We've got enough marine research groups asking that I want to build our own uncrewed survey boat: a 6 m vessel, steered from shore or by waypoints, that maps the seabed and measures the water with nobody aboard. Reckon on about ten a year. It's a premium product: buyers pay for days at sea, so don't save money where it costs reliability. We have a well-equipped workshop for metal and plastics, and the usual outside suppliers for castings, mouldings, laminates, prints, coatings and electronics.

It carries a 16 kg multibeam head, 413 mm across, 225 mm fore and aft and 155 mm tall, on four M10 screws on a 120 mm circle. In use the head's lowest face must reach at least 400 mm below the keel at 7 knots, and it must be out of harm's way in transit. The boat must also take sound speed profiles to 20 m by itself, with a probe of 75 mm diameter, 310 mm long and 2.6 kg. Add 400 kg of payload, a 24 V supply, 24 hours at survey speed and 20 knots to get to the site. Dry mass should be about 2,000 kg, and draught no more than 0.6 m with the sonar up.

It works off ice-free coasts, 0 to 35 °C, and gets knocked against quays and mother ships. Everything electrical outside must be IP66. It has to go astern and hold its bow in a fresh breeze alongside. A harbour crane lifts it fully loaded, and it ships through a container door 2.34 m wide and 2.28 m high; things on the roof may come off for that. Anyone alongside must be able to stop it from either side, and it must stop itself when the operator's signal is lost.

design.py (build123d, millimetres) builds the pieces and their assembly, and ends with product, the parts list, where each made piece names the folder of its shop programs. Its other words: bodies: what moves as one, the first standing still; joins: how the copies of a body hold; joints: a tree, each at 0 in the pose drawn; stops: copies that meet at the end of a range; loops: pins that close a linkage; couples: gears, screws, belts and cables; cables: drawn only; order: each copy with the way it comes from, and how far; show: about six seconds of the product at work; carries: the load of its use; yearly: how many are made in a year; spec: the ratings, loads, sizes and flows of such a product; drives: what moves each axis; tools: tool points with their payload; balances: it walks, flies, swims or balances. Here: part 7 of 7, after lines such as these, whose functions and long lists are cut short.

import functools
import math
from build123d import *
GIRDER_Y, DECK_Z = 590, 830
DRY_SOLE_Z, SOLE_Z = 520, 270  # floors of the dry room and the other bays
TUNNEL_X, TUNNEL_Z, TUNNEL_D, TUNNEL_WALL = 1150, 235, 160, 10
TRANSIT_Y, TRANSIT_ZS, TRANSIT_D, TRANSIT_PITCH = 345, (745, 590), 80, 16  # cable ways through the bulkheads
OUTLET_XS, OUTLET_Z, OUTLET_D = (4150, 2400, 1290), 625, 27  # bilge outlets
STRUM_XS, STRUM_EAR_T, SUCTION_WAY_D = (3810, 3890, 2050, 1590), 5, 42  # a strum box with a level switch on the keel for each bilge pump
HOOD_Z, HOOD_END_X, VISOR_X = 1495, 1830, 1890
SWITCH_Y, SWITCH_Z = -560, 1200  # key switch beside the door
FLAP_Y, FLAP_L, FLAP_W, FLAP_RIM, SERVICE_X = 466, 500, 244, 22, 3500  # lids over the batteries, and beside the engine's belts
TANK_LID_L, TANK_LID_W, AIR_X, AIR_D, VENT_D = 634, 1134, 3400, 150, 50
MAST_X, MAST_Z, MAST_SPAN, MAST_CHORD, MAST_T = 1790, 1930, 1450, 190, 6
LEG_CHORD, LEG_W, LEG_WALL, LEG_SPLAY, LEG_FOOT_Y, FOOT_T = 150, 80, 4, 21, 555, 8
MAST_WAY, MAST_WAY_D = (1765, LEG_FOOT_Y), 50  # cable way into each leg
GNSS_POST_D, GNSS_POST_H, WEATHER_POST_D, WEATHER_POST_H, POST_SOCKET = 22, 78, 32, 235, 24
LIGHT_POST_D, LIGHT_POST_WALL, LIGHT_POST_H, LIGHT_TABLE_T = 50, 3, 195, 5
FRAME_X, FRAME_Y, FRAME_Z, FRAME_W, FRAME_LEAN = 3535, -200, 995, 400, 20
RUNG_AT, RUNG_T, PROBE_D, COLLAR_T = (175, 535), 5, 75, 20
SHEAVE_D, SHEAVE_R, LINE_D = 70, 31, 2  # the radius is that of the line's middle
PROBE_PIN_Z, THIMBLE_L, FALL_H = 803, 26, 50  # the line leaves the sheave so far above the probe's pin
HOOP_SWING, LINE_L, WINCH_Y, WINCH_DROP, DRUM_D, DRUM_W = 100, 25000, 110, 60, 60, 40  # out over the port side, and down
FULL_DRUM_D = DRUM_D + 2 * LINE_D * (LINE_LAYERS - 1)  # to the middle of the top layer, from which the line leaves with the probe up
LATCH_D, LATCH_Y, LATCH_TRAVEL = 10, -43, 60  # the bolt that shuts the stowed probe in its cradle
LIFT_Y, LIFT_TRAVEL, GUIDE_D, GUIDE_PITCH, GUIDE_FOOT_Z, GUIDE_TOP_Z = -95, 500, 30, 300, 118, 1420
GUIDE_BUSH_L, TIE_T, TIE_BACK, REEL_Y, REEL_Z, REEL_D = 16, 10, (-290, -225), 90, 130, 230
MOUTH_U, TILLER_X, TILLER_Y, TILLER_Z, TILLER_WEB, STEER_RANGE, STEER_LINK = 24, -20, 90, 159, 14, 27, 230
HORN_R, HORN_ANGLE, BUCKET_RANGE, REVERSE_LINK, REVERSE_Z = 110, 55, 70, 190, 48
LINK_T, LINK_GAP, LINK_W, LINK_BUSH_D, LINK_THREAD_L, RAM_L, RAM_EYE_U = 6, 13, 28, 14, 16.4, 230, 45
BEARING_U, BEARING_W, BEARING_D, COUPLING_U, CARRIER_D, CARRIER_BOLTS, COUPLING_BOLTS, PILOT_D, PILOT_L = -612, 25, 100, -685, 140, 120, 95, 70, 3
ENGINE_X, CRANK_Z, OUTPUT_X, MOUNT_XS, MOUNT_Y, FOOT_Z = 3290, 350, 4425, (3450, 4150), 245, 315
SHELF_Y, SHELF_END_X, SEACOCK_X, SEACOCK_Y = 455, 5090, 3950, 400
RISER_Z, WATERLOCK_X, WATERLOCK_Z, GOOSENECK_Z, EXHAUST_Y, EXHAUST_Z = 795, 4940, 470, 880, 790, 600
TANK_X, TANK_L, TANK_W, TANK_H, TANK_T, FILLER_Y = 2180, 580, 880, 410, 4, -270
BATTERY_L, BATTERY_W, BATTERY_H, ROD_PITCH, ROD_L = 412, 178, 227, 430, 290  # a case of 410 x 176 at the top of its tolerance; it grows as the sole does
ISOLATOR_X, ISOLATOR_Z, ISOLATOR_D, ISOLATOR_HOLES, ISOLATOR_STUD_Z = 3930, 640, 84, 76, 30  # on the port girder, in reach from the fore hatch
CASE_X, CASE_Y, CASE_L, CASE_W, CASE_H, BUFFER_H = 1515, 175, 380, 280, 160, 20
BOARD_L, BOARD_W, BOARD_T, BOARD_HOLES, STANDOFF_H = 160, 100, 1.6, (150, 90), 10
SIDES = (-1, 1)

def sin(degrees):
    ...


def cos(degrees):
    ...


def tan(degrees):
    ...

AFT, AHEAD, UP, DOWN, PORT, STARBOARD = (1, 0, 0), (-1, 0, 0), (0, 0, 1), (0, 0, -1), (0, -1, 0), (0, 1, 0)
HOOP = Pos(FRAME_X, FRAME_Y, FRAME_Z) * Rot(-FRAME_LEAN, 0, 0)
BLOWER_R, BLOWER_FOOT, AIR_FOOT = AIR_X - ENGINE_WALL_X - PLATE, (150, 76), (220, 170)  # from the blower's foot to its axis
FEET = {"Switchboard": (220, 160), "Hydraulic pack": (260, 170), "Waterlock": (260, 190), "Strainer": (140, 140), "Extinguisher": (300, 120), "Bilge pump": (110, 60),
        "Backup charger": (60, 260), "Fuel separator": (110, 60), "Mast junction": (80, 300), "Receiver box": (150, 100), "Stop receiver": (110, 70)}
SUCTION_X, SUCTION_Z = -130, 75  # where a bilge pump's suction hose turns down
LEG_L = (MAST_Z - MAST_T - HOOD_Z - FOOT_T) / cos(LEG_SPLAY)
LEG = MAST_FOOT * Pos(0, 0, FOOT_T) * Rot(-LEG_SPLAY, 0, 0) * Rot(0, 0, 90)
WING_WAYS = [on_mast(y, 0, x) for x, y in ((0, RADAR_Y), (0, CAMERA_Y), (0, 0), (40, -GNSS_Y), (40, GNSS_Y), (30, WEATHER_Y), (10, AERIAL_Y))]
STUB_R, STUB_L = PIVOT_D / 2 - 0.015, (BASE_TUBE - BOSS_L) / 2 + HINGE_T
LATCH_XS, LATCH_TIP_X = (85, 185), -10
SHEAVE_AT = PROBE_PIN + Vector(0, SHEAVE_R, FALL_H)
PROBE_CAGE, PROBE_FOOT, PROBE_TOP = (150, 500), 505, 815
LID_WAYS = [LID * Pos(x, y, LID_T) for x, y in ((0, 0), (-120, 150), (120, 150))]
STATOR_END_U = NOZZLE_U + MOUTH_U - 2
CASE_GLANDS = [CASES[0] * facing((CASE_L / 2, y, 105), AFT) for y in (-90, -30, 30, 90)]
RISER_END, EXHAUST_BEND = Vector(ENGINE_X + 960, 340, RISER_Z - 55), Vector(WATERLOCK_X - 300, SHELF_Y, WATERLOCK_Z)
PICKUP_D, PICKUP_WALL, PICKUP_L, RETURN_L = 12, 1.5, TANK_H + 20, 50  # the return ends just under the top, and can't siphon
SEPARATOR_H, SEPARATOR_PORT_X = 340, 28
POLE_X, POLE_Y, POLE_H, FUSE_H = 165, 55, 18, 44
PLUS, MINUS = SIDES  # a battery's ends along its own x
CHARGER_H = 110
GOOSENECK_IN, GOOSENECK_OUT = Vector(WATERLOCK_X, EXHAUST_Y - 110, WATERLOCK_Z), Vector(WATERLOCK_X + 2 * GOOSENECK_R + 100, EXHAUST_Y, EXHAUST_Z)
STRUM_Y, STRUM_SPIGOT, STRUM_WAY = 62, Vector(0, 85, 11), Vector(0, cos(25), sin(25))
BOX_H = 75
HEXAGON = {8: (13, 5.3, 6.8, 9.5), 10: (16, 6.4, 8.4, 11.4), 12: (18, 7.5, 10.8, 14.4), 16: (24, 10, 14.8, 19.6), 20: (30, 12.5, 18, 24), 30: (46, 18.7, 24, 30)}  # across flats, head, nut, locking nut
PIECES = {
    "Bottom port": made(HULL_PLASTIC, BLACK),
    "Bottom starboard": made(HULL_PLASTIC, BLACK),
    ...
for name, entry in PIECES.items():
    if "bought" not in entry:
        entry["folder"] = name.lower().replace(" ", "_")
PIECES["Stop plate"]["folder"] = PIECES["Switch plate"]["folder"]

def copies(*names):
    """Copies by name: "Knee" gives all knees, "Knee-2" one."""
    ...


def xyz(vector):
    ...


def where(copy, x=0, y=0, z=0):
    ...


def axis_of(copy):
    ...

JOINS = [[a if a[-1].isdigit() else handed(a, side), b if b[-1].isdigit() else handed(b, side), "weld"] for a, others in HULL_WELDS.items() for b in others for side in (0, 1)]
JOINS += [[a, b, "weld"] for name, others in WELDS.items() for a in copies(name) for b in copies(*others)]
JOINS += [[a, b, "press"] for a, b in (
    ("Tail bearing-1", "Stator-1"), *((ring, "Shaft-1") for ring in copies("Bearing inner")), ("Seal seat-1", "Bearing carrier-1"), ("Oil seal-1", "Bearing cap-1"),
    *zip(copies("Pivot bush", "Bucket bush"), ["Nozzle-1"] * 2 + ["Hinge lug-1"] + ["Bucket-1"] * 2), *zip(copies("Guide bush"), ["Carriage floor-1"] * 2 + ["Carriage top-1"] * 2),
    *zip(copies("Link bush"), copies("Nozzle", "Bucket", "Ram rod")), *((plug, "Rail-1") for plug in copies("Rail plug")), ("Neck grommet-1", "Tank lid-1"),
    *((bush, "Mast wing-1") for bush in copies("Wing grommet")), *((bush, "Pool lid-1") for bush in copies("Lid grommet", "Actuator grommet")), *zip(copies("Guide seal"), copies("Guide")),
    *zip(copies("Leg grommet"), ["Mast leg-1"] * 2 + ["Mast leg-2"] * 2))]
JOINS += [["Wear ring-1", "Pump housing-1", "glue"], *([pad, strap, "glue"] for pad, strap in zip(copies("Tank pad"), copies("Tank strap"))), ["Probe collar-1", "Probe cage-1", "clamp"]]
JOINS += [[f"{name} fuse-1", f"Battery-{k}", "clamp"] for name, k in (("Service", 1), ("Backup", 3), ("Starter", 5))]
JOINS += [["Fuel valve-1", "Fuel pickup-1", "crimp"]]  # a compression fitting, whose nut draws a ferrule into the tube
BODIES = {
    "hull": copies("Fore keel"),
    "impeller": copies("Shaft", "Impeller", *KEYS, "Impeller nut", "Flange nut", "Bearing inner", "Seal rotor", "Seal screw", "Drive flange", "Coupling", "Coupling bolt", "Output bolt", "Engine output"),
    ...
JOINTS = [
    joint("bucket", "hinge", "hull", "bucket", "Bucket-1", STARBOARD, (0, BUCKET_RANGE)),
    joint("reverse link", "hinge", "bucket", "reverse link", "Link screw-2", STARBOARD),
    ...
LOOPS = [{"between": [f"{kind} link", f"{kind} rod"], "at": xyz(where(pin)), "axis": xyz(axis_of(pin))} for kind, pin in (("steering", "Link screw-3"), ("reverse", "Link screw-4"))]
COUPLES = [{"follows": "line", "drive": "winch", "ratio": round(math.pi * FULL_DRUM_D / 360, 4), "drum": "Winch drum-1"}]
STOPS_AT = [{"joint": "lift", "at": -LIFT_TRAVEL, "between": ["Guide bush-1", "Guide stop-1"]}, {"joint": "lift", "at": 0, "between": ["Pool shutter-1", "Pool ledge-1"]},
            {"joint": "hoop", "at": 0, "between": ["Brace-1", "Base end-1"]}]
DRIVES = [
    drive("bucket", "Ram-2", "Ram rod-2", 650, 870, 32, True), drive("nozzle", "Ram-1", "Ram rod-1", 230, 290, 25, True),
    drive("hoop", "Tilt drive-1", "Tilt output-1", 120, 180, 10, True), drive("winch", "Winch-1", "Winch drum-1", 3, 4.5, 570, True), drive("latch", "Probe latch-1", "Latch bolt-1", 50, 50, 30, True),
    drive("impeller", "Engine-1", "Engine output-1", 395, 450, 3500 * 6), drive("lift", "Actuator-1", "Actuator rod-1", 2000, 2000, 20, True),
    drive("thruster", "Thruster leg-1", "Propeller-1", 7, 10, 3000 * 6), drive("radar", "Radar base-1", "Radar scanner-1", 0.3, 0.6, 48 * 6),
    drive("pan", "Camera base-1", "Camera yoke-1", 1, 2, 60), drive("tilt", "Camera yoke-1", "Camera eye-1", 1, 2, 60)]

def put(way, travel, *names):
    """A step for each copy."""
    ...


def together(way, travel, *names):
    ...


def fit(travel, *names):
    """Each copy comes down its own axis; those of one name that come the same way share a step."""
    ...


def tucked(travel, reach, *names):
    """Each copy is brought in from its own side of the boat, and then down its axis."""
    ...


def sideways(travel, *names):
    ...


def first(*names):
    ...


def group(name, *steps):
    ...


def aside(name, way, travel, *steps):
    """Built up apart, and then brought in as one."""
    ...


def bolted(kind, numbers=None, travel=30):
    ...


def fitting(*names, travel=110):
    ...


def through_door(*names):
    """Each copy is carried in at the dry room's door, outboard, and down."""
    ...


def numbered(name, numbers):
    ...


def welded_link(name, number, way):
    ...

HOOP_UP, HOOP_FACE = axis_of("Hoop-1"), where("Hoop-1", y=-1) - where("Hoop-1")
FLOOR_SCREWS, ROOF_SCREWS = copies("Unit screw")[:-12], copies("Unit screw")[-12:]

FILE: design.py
ORDER = sum([
    # Hull
    first("Fore keel"), put(UP, 900, "Collision bulkhead", "Main bulkhead", "Trunk end-1"), sideways(900, "Bottom"), put(DOWN, 200, "Aft keel", "Ramp", "Intake pad"),
    put(PORT, 900, "Tunnel"), put(UP, 900, "Trunk end-2", "Trunk side", "Engine bulkhead", "Bearer", "Transom", "Girder port", "Girder starboard", "Side frame", "Gooseneck frame"), sideways(400, "Strake"),
    put(AHEAD, 100, "Stem bar"), put(UP, 400, "Foredeck"), fit(30, "Switch plate"), put(UP, 800, "Pool ledge"), fit(30, "Bracket insert"), put(UP, 800, "Guide bracket"), fit(40, "Bracket washer", "Bracket bolt"),
    put(UP, 900, "Tank sole", "Dry sole"), fit(20, "Door insert"),
    *(aside(f"{hand} engine bed", UP, 700, first(f"Bearer cap {hand}"), put(UP, 50, f"Engine mount-{2 * k + 1}", f"Engine mount-{2 * k + 2}"), bolted("Mount", range(4 * k + 1, 4 * k + 5)))
      for k, hand in enumerate(("port", "starboard"))),
    bolted("Cap", travel=120), fitting("Seacock", travel=70), together(axis_of("Sea valve-1"), 30, "Sea valve", "Sea lever"), put(UP, 900, "Shelf port", "Shelf starboard", "Chock"),
    fitting("Bilge outlet", "Exhaust outlet", "Scupper outlet"), fitting("Cable transit", travel=55), fit(30, "Trunk gland", "Fuel gland"), put(UP, 900, "Foam core", "Stringer", "Side bulkhead"), put(UP, 700, "Gooseneck"), fit(35, "Gooseneck screw"),
    # Waterjet
    put(UP, 100, "Intake gasket"), put(AFT, 800, "Intake"), put(DOWN, 100, "Grate"), fit(55, "Intake bolt"), put(AFT, 100, "Jet gasket", "Jet plate"), bolted("Transom"),
    together(AHEAD, 200, "Ram-1", "Ram rod-1"), together(AHEAD, 200, "Ram-2", "Ram rod-2"), fit(200, "Ram screw"), fit(20, "Link bush-3", "Link bush-4"),
    aside("shaft", AHEAD, 720, first("Shaft"), together(AHEAD, 230, "Seal rotor", "Seal seat"), fit(20, "Seal screw"), aside("carrier", AHEAD, 250, first("Bearing carrier"), put(AFT, 20, "Carrier seal")),
          *(together(AHEAD, 170, f"Bearing inner-{k}", f"Bearing outer-{k}") for k in (1, 2)), put(DOWN, 30, "Coupling key"), aside("bearing cap", AHEAD, 120, first("Bearing cap"), put(AHEAD, 30, "Oil seal"))),
    fit(150, "Carrier screw"), put(AHEAD, 120, "Drive flange", "Flange nut"), aside("pump", AFT, 200, first("Pump housing"), put(AFT, 140, "Wear ring")), put(DOWN, 30, "Impeller key"), put(AFT, 200, "Impeller", "Impeller nut"),
    aside("stator", AFT, 100, first("Stator"), put(AHEAD, 190, "Tail bearing"), fit(25, "Tail screw")), fit(160, "Tie bolt"), fit(30, *numbered("Anode", (1, 2, 6, 7)), *numbered("Anode screw", (1, 2, 6, 7))),
    aside("nozzle", AFT, 100, first("Nozzle"), fit(-20, "Pivot bush-1", "Pivot bush-2"), fit(20, "Link bush-1", "Anode-5"), fit(30, "Anode screw-5")), fit(35, "Pivot sleeve"), fit(50, "Pivot screw"),
    welded_link("Steering link", 1, STARBOARD), fit(45, "Link screw-1", "Link screw-3"), fit(17, "Link nut-1", "Link nut-3"),
    aside("bucket", UP, 250, first("Bucket"), fit(-25, "Bucket bush"), fit(20, "Link bush-2", "Anode-3", "Anode-4"), fit(30, "Anode screw-3", "Anode screw-4")), fit(60, "Bucket sleeve"), fit(90, "Bucket screw"),
    welded_link("Reverse link", 2, UP), fit(45, "Link screw-2", "Link screw-4"), fit(17, "Link nut-2", "Link nut-4"),
    aside("inspection lid", UP, 100, first("Inspection lid"), put(DOWN, 20, "Lid seal"), fit(30, "Anode-8", "Anode screw-8")), fit(30, "Inspection screw"),
    # Engine room and tank bay
    put(UP, 900, "Strum box"), fit(25, "Strum screw"), put(AHEAD, 60, "Coupling"), tucked(28, 90, "Coupling bolt"),
    aside("tank", UP, 700, first("Tank shell"), put(UP, 450, "Tank baffle", "Tank end", "Tank top", "Tank neck", "Fuel filler", "Fuel pickup", "Fuel return", "Manhole frame"), put(UP, 30, "Manhole gasket"),
          aside("manhole lid", UP, 450, first("Manhole lid"), fit(450, "Fuel sender", "Fuel sender nut")), fit(25, "Manhole screw")),
    *(aside(f"tank strap {k}", UP, 700, first(f"Tank strap-{k}"), put(DOWN, 450, f"Tank pad-{k}")) for k in (1, 2)), put(UP, 30, "Fuel valve"), fit(30, "Tank screw", "Battery rod"), [{"put": ["Waterlock-1"], "path": [[0, -40, 0], [0, 0, 700]]}],
    put(UP, 700, "Hydraulic pack", "Strainer", "Extinguisher", "Bilge pump", "Fuel separator", "Switchboard", "Backup charger", "Blower"), *(fit(35, copy) for copy in FLOOR_SCREWS), fit(35, "Blower screw"),
    fit(100, "Starter isolator", "Isolator screw"),
    # Dry room
    aside("thruster leg", PORT, 500, first("Thruster leg"), put(UP, 20, "Thruster gasket")), put(PORT, 500, "Propeller"), put(UP, 500, "Thruster motor"), tucked(42, 35, "Thruster screw"), fit(30, "Shock mount"),
    aside("control case", UP, 400, first("Control case"), fit(170, "Standoff"), put(UP, 170, "Drive board", "Vehicle computer"), fit(20, "Board screw", "Computer screw", "Case lid", "Case lid screw")),
    put(UP, 400, "Payload case"), fit(300, "Case screw"),
    # The deck is welded on; engine and batteries go in through its openings.
    aside("deck", UP, 400, first("Deck"), put(UP, 50, "Tank coaming", "Battery coaming"), fitting("Scupper", travel=60)), fit(20, "Tank lid insert", *numbered("Flap insert", range(1, 17))),

    [{"put": copies("Engine", "Exhaust riser", "Engine output"), "path": [[-PILOT_L - 1, 0, 0], [0, 0, 900]]}], tucked(28, 90, *numbered("Engine washer", (1, 3)), *numbered("Engine nut", (1, 3)), "Output bolt"),
    [{"put": numbered(name, (2, 4)), "path": [[0, 0, 28], [130, 0, 0]]} for name in ("Engine washer", "Engine nut")], put(UP, 700, "Guard"), fit(20, "Guard screw"),
    put(UP, 700, *numbered("Battery", (1, 2, 5)), *numbered("Battery bar", (1, 2, 5))), fit(40, *numbered("Battery nut", (1, 2, 3, 4, 9, 10)), "Service fuse", "Starter fuse"),
    # Sides and hood
    fit(120, "Tank lid gasket"), aside("tank lid", UP, 120, first("Tank lid"), fit(-20, "Neck grommet"), fitting("Vent-3", "Vent-4")), fit(30, "Tank lid screw"), sideways(200, "Hood side", "Wing", "High side", "Low side"), fit(30, "Stop plate"), fitting("Stop button"), fitting("Main switch", travel=55),
    # The eyes' backings stick to the girders by their butyl until the bolts go in; the seam behind each eye is dressed flush.
    put(UP, 200, "Eye backing", "High top", "Step top"), *(aside(f"low top {k}", UP, 200, first(f"Low top-{k}"), fitting(f"Deck plate-{k}")) for k in (1, 2)), fit(60, "Lifting eye", "Eye seal", "Eye bolt"),
    put(UP, 300, "Engine deck gasket"), aside("engine deck", UP, 300, first("Engine deck"), put(UP, 50, "Hatch coaming"), fit(20, "Hatch insert", *numbered("Flap insert", range(17, 33))), fitting("Deck transit")),
    fit(70, "Engine deck screw"),
    fit(-300, "Cheek-1"), fit(300, "Cheek-2"), put(AHEAD, 400, "Hood front"),
    aside("roof", UP, 200, first("Hood top"), put(UP, 100, "Cap cleat"), fitting("Roof transit"), fit(55, "Mast seal", "Mast bolt"), put(DOWN, 100, "Mast junction", "Receiver box", "Stop receiver"), fit(35, *ROOF_SCREWS)),
    put(AFT, 400, "Knee", "Stern pipe", "Stern cone", "Gusset", "Platform"), aside("rail", UP, 100, first("Rail base"), put(UP, 50, "Rail post"), put(PORT, 900, "Rail"), fit(-30, "Rail plug")),
    [{"put": copies("Rail bolt"), "path": [[0, 0, 45], [-80, 0, 0]]}], fit(30, "Rail washer", "Rail nut"),
    sideways(200, "Fender"), fit(70, "Side strap", "Fender strap"), fit(25, "Strap screw"),
    # Sonar lift
    put(UP, 400, "Pool gasket"), aside("lift", UP, 900, first("Guide tie"), put(UP, 50, "Guide"), put(UP, 1350, "Guide stop"),
          aside("carriage", UP, 1450, first("Sonar post"), put(DOWN, 50, "Sonar flange", "Shutter hanger"), put(UP, 200, "Carriage floor", "Pin lug-1", "Pin lug-2", "Carriage top"), fit(-30, "Guide bush"),
                put(DOWN, 200, "Sonar"), fit(40, "Sonar screw")),
          put(UP, 700, "Guide seal", "Pool lid"), fit(-20, "Lid grommet", "Actuator grommet"), fit(20, "Pool vent"), together(UP, 300, "Actuator", "Actuator rod"),
          aside("crosshead", UP, 100, first("Crosshead"), put(DOWN, 50, "Pin lug-3", "Pin lug-4")), fit(40, "Guide top screw"), fit(70, "Pin bolt"), fit(22, "Pin nut")),
    fit(30, "Guide foot screw"), put(DOWN, 200, "Pool shutter"), fit(25, "Shutter screw"), fit(40, "Lid screw", "Lid edge screw"), put(UP, 300, "Cable reel"), fit(25, "Reel screw"),
    aside("cover", UP, 700, first("Cover port"), put(STARBOARD, 50, "Cover starboard"), put(AHEAD, 50, "Cover end-2"), put(AFT, 50, "Cover end-1")), fit(20, "Cover screw"),
    # Probe launcher
    aside("frame", UP, 200, first("Base end-1"), put(UP, 100, "Base tube"), put(AFT, 100, "Base end-2"), put(DOWN, 100, "Base leg", "Frame shoe"), put(AHEAD, 50, "Drive plate"), put(AFT, 50, "Hinge lug"),
          fit(-20, "Pivot bush-3")), fit(35, "Frame screw"),
    group("hoop", first("Axle"), put(AHEAD, 50, "Hoop boss-1"), put(AFT, 50, "Hoop boss-2"), put(HOOP_UP, 100, "Probe rest"),
          aside("bow", HOOP_UP, 200, first("Hoop"), put(-HOOP_UP, 600, "Winch rung", "Rung")), put(STARBOARD, 100, "Brace"), put(where("Sheave-1", -1) - where("Sheave-1"), 30, "Sheave cheek")),
    [{"put": ["@hoop"], "path": [[-STUB_L - 1, 0, 0], [0, 0, 200]]}], together(AHEAD, 60, "Tilt drive", "Tilt output"), fit(30, "Drive screw"),
    [{"put": [screw], "path": [[50, 0, 0], xyz(HOOP_FACE * 80 * math.copysign(1, (where(screw) - where("Hoop-1")).dot(HOOP_FACE)))]} for screw in copies("Boss screw")],
    together(-HOOP_FACE, 200, "Winch", "Winch drum", "Winch line"), fit(25, "Winch screw"), aside("dock", HOOP_FACE, 200, first("Probe cage"), put(-HOOP_UP, 100, "Probe collar"), fit(55, "Pinch screw")),
    put(HOOP_UP, 60, "Probe cradle"), *(fit(35, copy) for copy in copies("Collar washer", "Collar screw")), put(HOOP_FACE, 100, "Sheave"), fit(45, "Link screw-5"), fit(20, "Link nut-5"), together(HOOP_FACE, 200, "Probe body", "Probe thimble"),
    together(AFT, 120, "Probe latch", "Latch bolt"), fit(25, "Latch screw"),
    # Mast and aerials
    put(UP, 300, "Radio", "Satellite terminal"), fit(35, "Radio screw", "Terminal screw"), put(UP, 400, "Cap"), fit(30, "Cap screw"),
    aside("mast", UP, 200, first("Mast wing"), put(DOWN, 100, "Mast leg", "Mast foot"), put(UP, 100, "Light post", "Light table"), fit(-15, "Leg grommet"), fit(-90, "Wing grommet"),
          put(UP, 100, "GNSS post", "Weather post", "Aerial"), *(fit(90, copy) for copy in copies("Post screw")),
          fit(40, "GNSS antenna", "Weather sensor"), together(UP, 100, "Light head", "Light lens"), together(UP, 100, "Radar base", "Radar scanner", "Radar dome"),
          together(UP, 100, "Camera base", "Camera yoke", "Camera eye"), put(DOWN, 70, "Horn"), fit(25, "Light head screw", "Radar screw", "Camera screw", "Horn screw")),
    fit(30, "Mast washer", "Mast nut"),
    # Backup batteries and lids
    through_door(*numbered("Battery", (3, 4)), *numbered("Battery bar", (3, 4)), *numbered("Battery nut", (5, 6, 7, 8)), "Backup fuse"),
    fit(120, "Door gasket", "Hatch gasket", "Flap gasket", "Fore hatch", "Hatch", "Battery lid"), aside("door", AFT, 120, first("Door"), fitting("Vent-1", "Vent-2")),
    *(aside(f"service lid {k}", UP, 120, first(f"Service lid-{k}"), put(UP, 20, f"Air intake-{k}"), fit(30, *(f"Air {name}-{4 * k - j}" for name in ("bolt", "nut") for j in range(4)))) for k in (1, 2)),
    fit(120, "Door screw", "Hatch screw", "Flap screw"),
], [])


def run(d, finish, *corners, body="hull", moving=None):
    """A cable or hose through those corners, each well rounded. Its first points, as many as "moving" (or all), ride on that body, and the rest on the hull."""
    points = [Vector(p) for p in corners]
    ways = [(b - a).normalized() for a, b in zip(points, points[1:])]
    through = [(points[0], ways[0])]
    for p, a, b in zip(points[1:], ways, ways[1:]):
        reach = 3.6 * d * tan(a.get_angle(b) / 2)
        through += [(p - a * reach, a), (p + b * reach, b)] if reach > 0.1 else [(p, a)]
    through.append((points[-1], ways[-1]))
    return {"d": d, "finish": finish, "through": [[body if moving is None or k < moving else "hull", xyz(p), xyz(way)] for k, (p, way) in enumerate(through)]}


def transit(number, across_by, up_by):
    """Two corners, before and behind a bulkhead, on a line through one of the places in a cable transit."""
    p = where(f"Cable transit-{number}") + Vector(0, across_by, up_by) * TRANSIT_PITCH
    return p - Vector(30, 0, 0), p + Vector(110, 0, 0)


def port_way(*slot):
    fore, aft = transit(1, *slot), transit(2, *slot)
    return fore[0], fore[1] + Vector(700, 0, 0), aft[0] - Vector(150, 0, 0), aft[1]


def starboard_way(*slot):
    return [Vector(p.X, -p.Y, p.Z) for p in port_way(*slot)]


def terminal(k):
    """The switchboard's terminals stand in rows of nine."""
    return where("Switchboard-1", -80 + 20 * (k % 9), (70, -70, 45, -45)[k // 9], 130)


def from_switchboard(k, then):
    """Up from the kth terminal, and across into line with the next corner."""
    p = terminal(k)
    return p, (p.X, p.Y, then.Z), (1335, then.Y, then.Z)


def to_starboard(k, then):
    p = terminal(k)
    return p, (p.X, p.Y, then.Z + 60), (p.X, then.Y, then.Z + 60), (1500, then.Y, then.Z)


def from_case(gland, slot, plug=None):
    """From a plug of the drive board, or from the vehicle computer, out through one of four places in a gland of the control case."""
    p = (CASE_GLANDS[gland] * Pos(0, 0, 45 + 14 * (slot < 2))).position + Vector(0, 9 * (slot % 2 * 2 - 1), 9 * (slot // 2 * 2 - 1))
    if plug is None:
        return (where("Vehicle computer-1", 60).X, p.Y, p.Z - 58), (CASE_X + 10, p.Y, p.Z - 58), (CASE_X + 110, p.Y, p.Z), p
    t = where("Drive board-1", *TERMINALS[plug], PLUG_Z)
    return t, (t.X, t.Y, p.Z), (CASE_X + 160, p.Y, p.Z), p


def over_cases(corners, then):
    """From the control case's glands along the main bulkhead, and into line with a starboard transit."""
    p = corners[-1]
    return *risen(corners, then.Z), (p.X, then.Y, then.Z)


def risen(corners, z):
    return (*corners, (corners[-1].X, corners[-1].Y, z))


def pole(number, end, rise=110):
    """A battery's pole or the fuse on it, and a corner above it."""
    fused = end == PLUS and number in (1, 3, 5)
    return [where(f"Battery-{number}", end * POLE_X, POLE_Y, BATTERY_H + z) for z in (FUSE_H if fused else POLE_H, rise)]


def up_the_mast(side, x, socket=None):
    """From the junction box, or from a socket under the receiver box, into a mast leg as far as its cable holes."""
    foot, hole = Vector(MAST_WAY[0] + x, side * MAST_WAY[1], HOOD_Z), (LEG * Pos(0, 0, LEG_L - 60)).position
    if socket is None:
        start = where("Mast junction-1", 50, -side * (70 + 2 * x), 50)
        bend = start + Vector(60, 0, 0)
    else:
        start, bend = (where("Receiver box-1", socket, 0, BOX_H + z) for z in (0, 40 - socket / 4))
    return start, bend, (foot.X, foot.Y, bend.Z), foot + Vector(0, 0, 10), Vector(MAST_X + x / 2, -side * hole.Y, hole.Z)


def to_wing(side, x, way, *ends, socket=None):
    """On through the leg's wall and up through a hole in the wing."""
    corners, p = up_the_mast(side, x, socket), WING_WAYS[way].position
    out = math.copysign(1, p.Y - corners[-1].Y)
    past = corners[-1] + Vector(0, out * cos(LEG_SPLAY), out * side * sin(LEG_SPLAY)) * 70
    return (*corners, past, (p.X, p.Y, past.Z), *(p + Vector(end) for end in ends))


def to_antenna(side, way, socket):
    """Ends in a drip loop outboard of a GNSS antenna's post."""
    return to_wing(side, -14, way, (0, 0, 18), (0, side * 62, 46), (-10, side * 22, GNSS_POST_H + 5), socket=socket)


def past_engine(slot, z):
    """Through both starboard transits, under the blower, and aft along the girder, clear of the exhaust."""
    way = starboard_way(*slot)
    return *way[1:], (3480, GIRDER_Y - 15, way[-1].Z), (3800, GIRDER_Y - 15, z)


def to_launcher(slot, x):
    """Through both starboard transits and the deck's to the end of the tilt drive's motor."""
    way, deck, end = starboard_way(*slot), where("Deck transit-1", x), where("Tilt drive-1", -230, -48, 33 - x)
    return *way[1:3], (3265, way[3].Y, way[3].Z), (deck.X, deck.Y, 720), (deck.X, deck.Y, end.Z), (end.X, end.Y + 50, end.Z), end


def to_ram(number, port, k):
    """From the power pack's valve block to one of a ram's two ports."""
    p, q = where("Hydraulic pack-1", 14 * (k % 2 * 2 - 1), 7 * (k // 2 * 2 - 1), 190), (where(f"Ram-{number}", (-45, 25 - RAM_L)[port], 0, z) for z in (32, 110))
    end, over = q
    return p, (p.X, p.Y, 540 + 16 * k), (over.X, over.Y, 540 + 16 * k), *([over] if number == 2 else []), end


def to_outlet(pump, *corners):
    outlet = where(f"Bilge outlet-{pump}", z=-55)
    return where(f"Bilge pump-{pump}", 60, 0, 100), *corners, outlet


def to_bilge(pump, *corners):
    """A pump's suction hose through those corners to its strum box, and beside it the lead of the box's level switch."""
    unit, box, beside = f"Bilge pump-{pump}", f"Strum box-{pump}", Vector(16, 0, 16)
    corners = [*map(Vector, corners), where(box, *(STRUM_SPIGOT + STRUM_WAY * 83))]
    top, lead = where(unit, -20, 0, 170), [p + beside for p in corners]
    return [run(19, HOSE, where(unit, -60, 0, SUCTION_Z), where(unit, SUCTION_X, 0, SUCTION_Z), *corners, where(box, *STRUM_SPIGOT)),
            run(5, SIGNAL, where(unit, -20, 0, 130), top, (lead[0].X, lead[0].Y, top.Z), *lead, where(box, 0, STRUM_Y, 5) + Vector(22, 0, 0))]


def to_pool(number):
    """From a scupper down to its outlet in the trunk's side."""
    drain, outlet = (where(f"{name}-{number}", z=-55) for name in ("Scupper", "Scupper outlet"))
    return drain, (drain.X, drain.Y, outlet.Z + 8), where(f"Scupper outlet-{number}", z=-120), outlet


TERMINALS = {"supply": (-55, -40), "relays": (-15, -40), "thruster": (25, -40), "stop": (55, -40), "engine": (-55, 40), "valves": (-20, 40), "rams": (15, 40), "computer": (50, 40),
             "bilge": (-22, -7), "tank": (68, 10)}
PLUG_Z = BOARD_T + 9  # top of the board's sockets
RED, DARK, SIGNAL, HOSE = "red rubber", "black rubber", "grey rubber", "#202226 rubber"
STOPS = [(where(f"Stop button-{k}", z=-50), where(f"Stop button-{k}", z=-90)) for k in (1, 2)]
GLANDS = [where(f"Trunk gland-{k}") for k in (1, 2)]
WAYS = [p.position for p in LID_WAYS]
FEED, RETURN = (where(f"Fuel gland-{k}") for k in (1, 2))
SEPARATOR_IN, SEPARATOR_OUT = (where("Fuel separator-1", s * SEPARATOR_PORT_X, 0, SEPARATOR_H) for s in SIDES)
ENGINE_AT = lambda x, y, z: Vector(ENGINE_X + x, y, CRANK_Z + z)
ON_HOOP = lambda x, y, z, swing=0: (HOOP * Rot(swing, 0, 0) * Pos(x, y, z)).position
INNER_Y, OUTER_Y = TRANSIT_Y - TRANSIT_PITCH, TRANSIT_Y + TRANSIT_PITCH
DRIVE_X = where("Tilt drive-1", z=33).X - FRAME_X
ROUND_SHEAVE = [(SHEAVE_AT + Vector(0, cos(a), sin(a)) * SHEAVE_R, (0, -sin(a), cos(a))) for a in (-FRAME_LEAN, 80, 180)]
LINE = [{"d": LINE_D, "finish": "white fabric", "through": [[body, xyz(p), xyz(way)] for body, p, way in points]} for points in (
    [("hoop", ON_HOOP(0, WINCH_Y - FULL_DRUM_D / 2, RUNG_AT[1] - WINCH_DROP), HOOP_UP), *(("hoop", *point) for point in ROUND_SHEAVE)],
    [("hoop", *ROUND_SHEAVE[-1]), ("thimble", where("Probe thimble-1", z=THIMBLE_L), DOWN)])]

# Supply. Batteries 1 and 2 in series are the 24 V service rail (200 A at most), charged by the alternator (110 A, two leads). 3 and 4 in series are the 24 V backup rail
# (40 A fuse, 10 mm2), which the backup charger (30 A) keeps full from the service rail while the engine runs. 5 is the engine's 12 V starting rail (400 A for seconds), charged from the switchboard (10 A).
# In each pair the first battery's plus carries the fuse, its minus is linked to the second's plus, and the second's minus is the return; battery 5 has its fuse on plus too, and an isolator between that and the starter.
# Each branch has its own fuse in the switchboard and its own cable. The key switch beside the door works the battery relay.
# On the service rail behind the drive contactor, which the stop loop opens: thruster (110 A, two 35 mm2 leads, reversing contactor worked by the board), hydraulic pack (40 A, its own contactor worked by the board),
# blower (4 A), lift actuator (8 A, by the reversing relays, with its end switches, and its potentiometer on 5 V from the board) and tilt drive (6 A), whose driver also runs winch and latch, reads both encoders and the latch's end switches, and talks CAN to the computer.
# On the service rail ahead of the contactor: backup charger (33 A) and payload case (8 A), which feeds the sonar, and feeds and reads the probe's dock (0.5 A) by way of the tilt drive's terminal box.
# On the backup rail: drive board (4 A), vehicle computer (2 A), mast junction (10 A) and bilge pumps (3 A each): 16 A, or 28 A with all pumps running.
# Each pump is switched by the level switch in its strum box, and a third core of its lead reports that, through the switchboard, to an input of the board, and so to the operator.
# The junction's eight outputs, which the computer switches over Ethernet, feed radar, camera, lights, horn, weather sensor, radio, terminal and receiver box; the stop receiver has a fuse there.
# Both GNSS antennas (5 V from the receiver) and the aerial end in the receiver box.
# The drive board switches contactor, relays, the hydraulic pump's contactor, the four valve coils (0.7 A each) and the engine's run solenoid with the fuel valve.
# It reads both rams' sensors, the oil pressure, the fuel sender and the four bilge alarms, and talks CAN to engine and computer.
# One closed loop feeds all of its outputs, through both stop buttons, the radio stop receiver's contacts (open without the operator's signal) and the extinguisher's pressure switch, and back on a second core.
# Cables under 12 mm have two or more cores, but for those on battery poles. Lugs, plugs, hose clips and cable ties are left off
CABLES = [
    # batteries and alternator
    run(13, RED, *from_switchboard(9, transit(1, -1, -1)[0]), transit(1, -1, -1)[0], (2560, *xyz(transit(1, -1, -1)[0])[1:]), *pole(1, PLUS)[::-1]),
    run(13, DARK, *from_switchboard(0, transit(1, 1, -1)[0]), (2530, *xyz(transit(1, 1, -1)[0])[1:]), (2530, FLAP_Y - POLE_Y, 690), *pole(2, MINUS)[::-1]),
    run(13, RED, *pole(1, MINUS), (3130, POLE_Y - FLAP_Y, 690), (3130, FLAP_Y - POLE_Y, 690), *pole(2, PLUS)[::-1]),
    run(14, RED, *from_switchboard(1, transit(1, 1, 0)[0]), *port_way(1, 0), ENGINE_AT(100, -300, 330), ENGINE_AT(100, -215, 300), ENGINE_AT(100, -215, 205)),
    run(14, DARK, *from_switchboard(17, transit(1, 0, -1)[0]), *port_way(0, -1), ENGINE_AT(200, -TRANSIT_Y, 224), ENGINE_AT(200, -276, 165)),
    run(8, RED, *from_switchboard(10, pole(3, PLUS)[1] - Vector(0, 0, 25))[:2], pole(3, PLUS)[1] - Vector(0, 0, 25), pole(3, PLUS)[0]),
    run(8, DARK, *to_starboard(2, pole(4, MINUS)[1])[:2], (1300, 400, 900), *pole(4, MINUS)[::-1]),
    run(8, RED, *pole(3, MINUS), *pole(4, PLUS)[::-1]),
    run(13, RED, *pole(5, PLUS, 145), *(where("Starter isolator-1", -x, 0, ISOLATOR_STUD_Z) for x in (130, ISOLATOR_D / 2))),
    run(13, RED, *(where("Starter isolator-1", 0, y, ISOLATOR_STUD_Z) for y in (ISOLATOR_D / 2, 150)), ENGINE_AT(640, -300, 140), ENGINE_AT(640, -300, 20), ENGINE_AT(640, -237, 20)),
    run(13, DARK, *pole(5, MINUS, 155), ENGINE_AT(140, -260, 300), ENGINE_AT(140, -120, 300)),
    *(run(7, finish, *from_switchboard(k, transit(1, 0, up)[0]), *port_way(0, up), *pole(5, end, 130)[::-1]) for finish, k, up, end in ((DARK, 13, 0, MINUS), (RED, 16, 1, PLUS))),
    run(6, SIGNAL, terminal(27), (*xyz(terminal(27))[:2], 1000), (1500, SWITCH_Y, SWITCH_Z), where("Main switch-1", z=-50)),
    *(run(11, finish, terminal(k), (*xyz(terminal(k))[:2], 720 + y / 4), *(where("Backup charger-1", 5, y, z) for z in (720 + y / 4 - DRY_SOLE_Z, CHARGER_H))) for finish, k, y in ((RED, 19, -90), (DARK, 20, -30))),
    # drives, pumps and fan
    *(run(13, finish, where("Switchboard-1", x, 90, z - DRY_SOLE_Z), (1150 + x, -65 + abs(x) / 4, z)) for finish, x, z in ((RED, 15, 600), (DARK, -15, 600))),
    run(11, DARK, *from_switchboard(11, transit(1, -1, 0)[0]), *port_way(-1, 0), (4380, -OUTER_Y, TRANSIT_ZS[1]), *(where("Hydraulic pack-1", -85, 78, z) for z in (200, 100))),
    run(9, DARK, *from_switchboard(3, transit(1, 1, 1)[0]), (3160, *xyz(transit(1, 1, 1)[0])[1:]), (3160, GLANDS[1].Y, GLANDS[1].Z), (WAYS[2].X, WAYS[2].Y, GLANDS[1].Z), WAYS[2] + Vector(0, 0, 290),
        where("Actuator-1", 0, 90, -170), where("Actuator-1", 0, 90, -50), where("Actuator-1", 0, 32, -50)),
    run(7, DARK, *from_switchboard(12, transit(1, -1, 1)[0]), *port_way(-1, 1), (4250, -OUTER_Y, 606), where("Bilge pump-1", z=200), where("Bilge pump-1", z=130)),
    run(7, DARK, *to_starboard(4, transit(3, 1, -1)[0]), *past_engine((-1, -1), 560), (4290, GIRDER_Y - 15, 520), where("Bilge pump-2", z=200), where("Bilge pump-2", z=130)),
    run(7, DARK, *to_starboard(5, transit(3, 1, 0)[0]), transit(3, 1, 0)[1], (TANK_X, 520, 745), where("Bilge pump-3", z=130)),
    run(7, DARK, *to_starboard(6, where("Bilge pump-4", z=180))[:2], where("Bilge pump-4", z=240), where("Bilge pump-4", z=130)),
    run(7, DARK, *to_starboard(7, transit(3, 1, 1)[0]), *starboard_way(-1, 1), (AIR_X, FLAP_Y, 640), where("Blower-1", 0, -40, BLOWER_R)),
    run(8, DARK, *to_starboard(8, Vector(0, CASE_Y, 720))[:3], (1400, CASE_Y, 780), where("Payload case-1", -115, 0, CASE_H)),
    # probe launcher; the leads of winch and dock cross the hinge at mid-swing, so that they are never longer than they lie
    run(7, DARK, *to_starboard(18, transit(3, 0, 2)[0]), *to_launcher((0, 2), -13)),
    run(6, SIGNAL, *over_cases(from_case(3, 1), transit(3, 0, -2)[0]), *to_launcher((0, -2), 13)),
    run(7, DARK, ON_HOOP(-DRUM_W / 2 - 35, WINCH_Y, RUNG_AT[1] - WINCH_DROP - 160), ON_HOOP(-DRUM_W / 2 - 35, WINCH_Y, 270), ON_HOOP(-228, 30, 250), ON_HOOP(-228, 10, 130),
        ON_HOOP(DRIVE_X, 0, 130, HOOP_SWING / 2), ON_HOOP(DRIVE_X, 0, 46, HOOP_SWING / 2), body="hoop", moving=6),
    run(5, DARK, ON_HOOP(sum(LATCH_XS) / 2, LATCH_Y + 26, RUNG_AT[1] + 17), ON_HOOP(sum(LATCH_XS) / 2, WINCH_Y, RUNG_AT[1] + 17), ON_HOOP(sum(LATCH_XS) / 2, WINCH_Y, 380), ON_HOOP(-DRUM_W / 2 - 9, WINCH_Y, 380), body="hoop"),
    run(6, SIGNAL, ON_HOOP(-30, -22, PROBE_CAGE[0] + 12), ON_HOOP(-245, -22, PROBE_CAGE[0] + 12), *(ON_HOOP(DRIVE_X - 15, 0, z, HOOP_SWING / 2) for z in (150, 46)), body="hoop", moving=2),
    run(6, SIGNAL, *(where("Payload case-1", 40, 100, z) for z in (CASE_H, TRANSIT_ZS[0] - DRY_SOLE_Z - BUFFER_H)), (1680, *xyz(transit(3, 2, 0)[0])[1:]), *to_launcher((-2, 0), 0)),
    *LINE,
    # control case
    run(8, DARK, *risen(from_case(0, 0, "supply"), 790), (*xyz(terminal(14))[:2], 790), terminal(14)),
    run(8, SIGNAL, *risen(from_case(0, 2, "relays"), 810), (*xyz(terminal(15))[:2], 810), terminal(15)),
    run(8, DARK, *risen(from_case(3, 0), 830), (*xyz(terminal(26))[:2], 830), terminal(26)),
    run(6, SIGNAL, *risen(from_case(0, 1, "thruster"), 730), (1230, 0, 730), where("Thruster motor-1", 80, 0, TUNNEL_D / 2 + 320)),
    run(7, SIGNAL, *over_cases(from_case(1, 0, "engine"), transit(3, -1, -1)[0]), *starboard_way(1, -1)[1:], ENGINE_AT(130, INNER_Y, 224), ENGINE_AT(130, 165, 150)),
    run(8, SIGNAL, *over_cases(from_case(1, 1, "valves"), transit(3, -1, 0)[0]), *past_engine((1, 0), 730), (4560, GIRDER_Y - 15, 730), (4560, -340, 730), (4560, -340, 400), where("Hydraulic pack-1", 0, 65, 130)),
    *(run(6, SIGNAL, *over_cases(from_case(1, 2 + k, "rams"), transit(3, k - 1, 1)[0]), *past_engine((1 - k, 1), 745 + 12 * k), (5000, GIRDER_Y - 15, 745 + 12 * k),
          where(f"Ram-{k + 1}", -RAM_L - 90), where(f"Ram-{k + 1}", -RAM_L)) for k in (0, 1)),
    run(5, SIGNAL, where("Drive board-1", *TERMINALS["computer"], PLUG_Z), where("Drive board-1", *TERMINALS["computer"], 30), where("Vehicle computer-1", 110, 8, 40), where("Vehicle computer-1", 60, 8, 40)),
    run(6, SIGNAL, *over_cases(from_case(2, 2, "engine"), transit(3, 0, -1)[0]), transit(3, 0, -1)[1], (2200, 300, 770), where("Fuel valve-1", 0, 90, 50), where("Fuel valve-1", 0, 16, 50)),
    run(6, SIGNAL, *risen(from_case(2, 0), 1300), (1460, -40, 1300), where("Mast junction-1", 0, 40, BOX_H)),
    run(6, SIGNAL, *risen(from_case(3, 2, "bilge"), 845), (*xyz(terminal(25))[:2], 845), terminal(25)),
    run(5, SIGNAL, *over_cases(from_case(2, 3, "tank"), transit(3, -2, 0)[0]), transit(3, -2, 0)[1], *(where("Fuel sender-1", z=z) for z in (50, 22))),
    run(6, SIGNAL, *risen(from_case(2, 1), 690), (1764, CASE_Y, 690), (1764, CASE_Y, 640), where("Payload case-1", CASE_L / 2, 0, 100)),
    # stop loop
    run(6, RED, *risen(from_case(0, 3, "stop"), 1340), *STOPS[0][::-1]),
    run(6, RED, *STOPS[0], (1700, -500, 1325), (1700, 500, 1325), *STOPS[1][::-1]),
    run(6, RED, *STOPS[1], (1620, 480, 1280), *(where("Stop receiver-1", 0, 0, BOX_H + z) for z in (120, 0))),
    run(6, RED, *(where("Stop receiver-1", 40, 0, BOX_H + z) for z in (0, 540)), (1450, -TRANSIT_Y, transit(1, 0, -2)[0].Z), *port_way(0, -2)[1:], (4120, -TRANSIT_Y, transit(2, 0, -2)[0].Z),
        where("Extinguisher-1", 170, 0, 200), where("Extinguisher-1", 170, 0, 85)),
    # sonar, through the reel under the lift's cover
    run(9, DARK, where("Sonar-1"), WAYS[0] + Vector(0, 0, -42), where("Cable reel-1", 0, -REEL_Y, 40), body="carriage", moving=2),
    run(9, DARK, where("Cable reel-1", -60, 0, REEL_Z), where("Cable reel-1", -105, 0, REEL_Z), WAYS[1] + Vector(0, 0, 55), (WAYS[1].X, WAYS[1].Y, GLANDS[0].Z), (2400, GLANDS[0].Y, GLANDS[0].Z),
        (2100, TRANSIT_Y, TRANSIT_ZS[0]), (1700, TRANSIT_Y, TRANSIT_ZS[0]), (1620, CASE_Y, 780), where("Payload case-1", 105, 0, CASE_H)),
    # roof and mast
    run(10, DARK, terminal(24), (*xyz(terminal(24))[:2], 1200), *(where("Mast junction-1", -30, 90, BOX_H + z) for z in (90, 0))),
    *(run(6, DARK, where("Mast junction-1", -50, -s * 100, 50), where("Mast junction-1", -130, -s * 100, 50), where(f"{name}-1", 30, s * (FEET[name][1] / 2 - 15), 50)) for s, name in zip(SIDES, ("Stop receiver", "Receiver box"))),
    run(7, DARK, *to_antenna(-1, 3, -40)), run(7, DARK, *to_antenna(1, 4, 40)), run(6, DARK, *to_wing(-1, 14, 6, (0, 0, 45), (30, 0, 45), socket=0)),
    run(7, DARK, *to_wing(-1, -5, 1, (0, 0, 0))), run(7, DARK, *to_wing(-1, 5, 2, (0, 0, LIGHT_POST_H + LIGHT_TABLE_T))), run(6, DARK, *to_wing(1, -5, 5, (0, 0, WEATHER_POST_H + 22))),
    run(6, DARK, *(where("Light head-1", x, 0, z) for x, z in ((35, 146), (95, 146), (95, 15), (48, 15)))),
    run(8, DARK, *up_the_mast(1, 5), where("Radar base-1", z=-25), where("Radar base-1")), run(6, DARK, *to_wing(1, 14, 4)[:-1], where("Horn-1", 0, -25, -35)),
    run(8, DARK, where("Mast junction-1", -50, 0, 50), where("Radio-1", z=-70), where("Radio-1")),
    run(8, DARK, where("Mast junction-1", 50, 20, 50), where("Satellite terminal-1", z=-70), where("Satellite terminal-1")),
    # bonding lead from the intake to the jet plate and its anodes
    run(6, "green rubber", where("Inspection screw-1", z=8), where("Inspection screw-1", z=80), where("Transom bolt-10", z=40), where("Transom bolt-10", z=HEXAGON[10][1])),
    # fuel, seawater, exhaust, oil and bilge hoses
    run(13, HOSE, where("Fuel valve-1", -40, 0, 13), (SEPARATOR_IN.X, *xyz(where("Fuel valve-1", z=13))[1:]), (SEPARATOR_IN.X, FILLER_Y, 697), (SEPARATOR_IN.X, SEPARATOR_IN.Y, 697), SEPARATOR_IN),
    run(13, HOSE, SEPARATOR_OUT, (SEPARATOR_OUT.X, SEPARATOR_OUT.Y, RETURN.Z), (2500, FEED.Y, RETURN.Z), (2900, FEED.Y, RETURN.Z), FEED - Vector(100, 0, 0), FEED + Vector(300, 0, 0),
        ENGINE_AT(440, -315, 385), ENGINE_AT(440, -315, 160), ENGINE_AT(440, -241, 160)),
    run(13, HOSE, *(where("Fuel return-1", z=RETURN_L + z) for z in (0, 65)), (2430, RETURN.Y, RETURN.Z), RETURN + Vector(300, 0, 0), ENGINE_AT(380, -290, RETURN.Z - CRANK_Z), ENGINE_AT(380, -290, 240), ENGINE_AT(380, -165, 240)),
    run(32, HOSE, where("Sea valve-1", z=90), where("Sea valve-1", z=275), where("Strainer-1", 175, 0, 170), where("Strainer-1", 105, 0, 170)),
    run(32, HOSE, where("Strainer-1", -105, 0, 170), ENGINE_AT(90, SHELF_Y, 90), ENGINE_AT(90, 235, 90)),
    run(96, HOSE, RISER_END, EXHAUST_BEND, where("Waterlock-1", -160, 0, WATERLOCK_Z - SOLE_Z)),
    run(96, HOSE, where("Waterlock-1", 0, 160, WATERLOCK_Z - SOLE_Z), GOOSENECK_IN), run(96, HOSE, GOOSENECK_OUT, where("Exhaust outlet-1", z=-90)),
    *(run(11, HOSE, *to_ram(k // 2 + 1, k % 2, k)) for k in range(4)),
    run(19, HOSE, *to_outlet(1, (OUTLET_XS[0], -SHELF_Y, 370), (OUTLET_XS[0], -SHELF_Y, OUTLET_Z), (OUTLET_XS[0], -750, OUTLET_Z))),
    run(19, HOSE, *to_outlet(2, (OUTLET_XS[0], SHELF_Y, 370), (OUTLET_XS[0], SHELF_Y, OUTLET_Z), (OUTLET_XS[0], 750, OUTLET_Z))),
    run(19, HOSE, *to_outlet(3, (OUTLET_XS[1], 505, 370), (OUTLET_XS[1], 505, OUTLET_Z), (OUTLET_XS[1], 750, OUTLET_Z))),
    run(19, HOSE, *to_outlet(4, (1130, 420, 620), where("Bilge outlet-4", z=-130))),
    *(run(25, HOSE, *to_pool(k)) for k in (1, 2)),
    # suction hoses and level switches, at the lowest point of each room
    *(cable for k, s in enumerate(SIDES) for cable in to_bilge(k + 1, (4420, s * 170, 345), (4420, s * 170, 133))), *to_bilge(3, (STRUM_XS[2], 520, 222)), *to_bilge(4, (1130, 160, 440))]

SHOW = [
    {"move": {"impeller": 120, "radar": 40, "latch": LATCH_TRAVEL}, "seconds": 0.4},
    {"move": {"impeller": 360, "radar": 120, "nozzle": STEER_RANGE, "pan": 40, "hoop": FRAME_LEAN, "probe": FRAME_LEAN}, "seconds": 0.7},
    {"move": {"impeller": 720, "radar": 240, "nozzle": -STEER_RANGE, "pan": -40, "tilt": 15, "hoop": HOOP_SWING}, "seconds": 1.2},
    {"move": {"impeller": 1080, "radar": 420, "nozzle": 0, "bucket": BUCKET_RANGE, "thruster": 360, "lift": -LIFT_TRAVEL, "tilt": -30, "winch": 1080, "sheave": round(540 * FULL_DRUM_D / SHEAVE_R)}, "seconds": 1.4},
    {"move": {"impeller": 1440, "radar": 600, "bucket": BUCKET_RANGE / 2, "thruster": 720, "lift": 0, "winch": 0, "sheave": 0}, "seconds": 1.4},
    {"move": {"impeller": 1680, "radar": 680, "bucket": 0, "pan": 0, "tilt": 0, "hoop": FRAME_LEAN}, "seconds": 0.9},
    {"move": {"impeller": 1800, "radar": 720, "hoop": 0, "probe": 0}, "seconds": 0.4},
    {"move": {"impeller": 1920, "radar": 760, "latch": 0}, "seconds": 0.4}]

product = {
    "name": "Uncrewed surface research vessel", "yearly": 10, "pieces": PIECES, "bodies": BODIES, "joins": JOINS, "joints": JOINTS, "loops": LOOPS, "drives": DRIVES,
    "stops": STOPS_AT, "couples": COUPLES,
    "tools": [{"on": "Sonar flange-1", "at": xyz(where("Sonar flange-1")), "payload_kg": 80}],
    "carries": [{"on": ["Deck-1"], "newtons": 4000}],  # 400 kg of payload
    "balances": True,  # it floats, and stands on a cradle ashore
    "order": ORDER, "cables": CABLES, "show": SHOW,
    "spec": {"size": [6000, 2050, None], "grams": 2000000,
             "volts": 24, "ip": 66, "loads": [{"joint": "impeller", "newton_metres": 400}],
             "hot": {"Exhaust riser-1": 70, "Exhaust outlet-1": 60},  # the exhaust is cooled by seawater
             "flows": [{"of": "water", "bar": 3, "in": xyz(where("Intake-1", -385, 0, -115)), "out": xyz(where("Stator-1", STATOR_END_U - 10)), "bore": 25}]}}
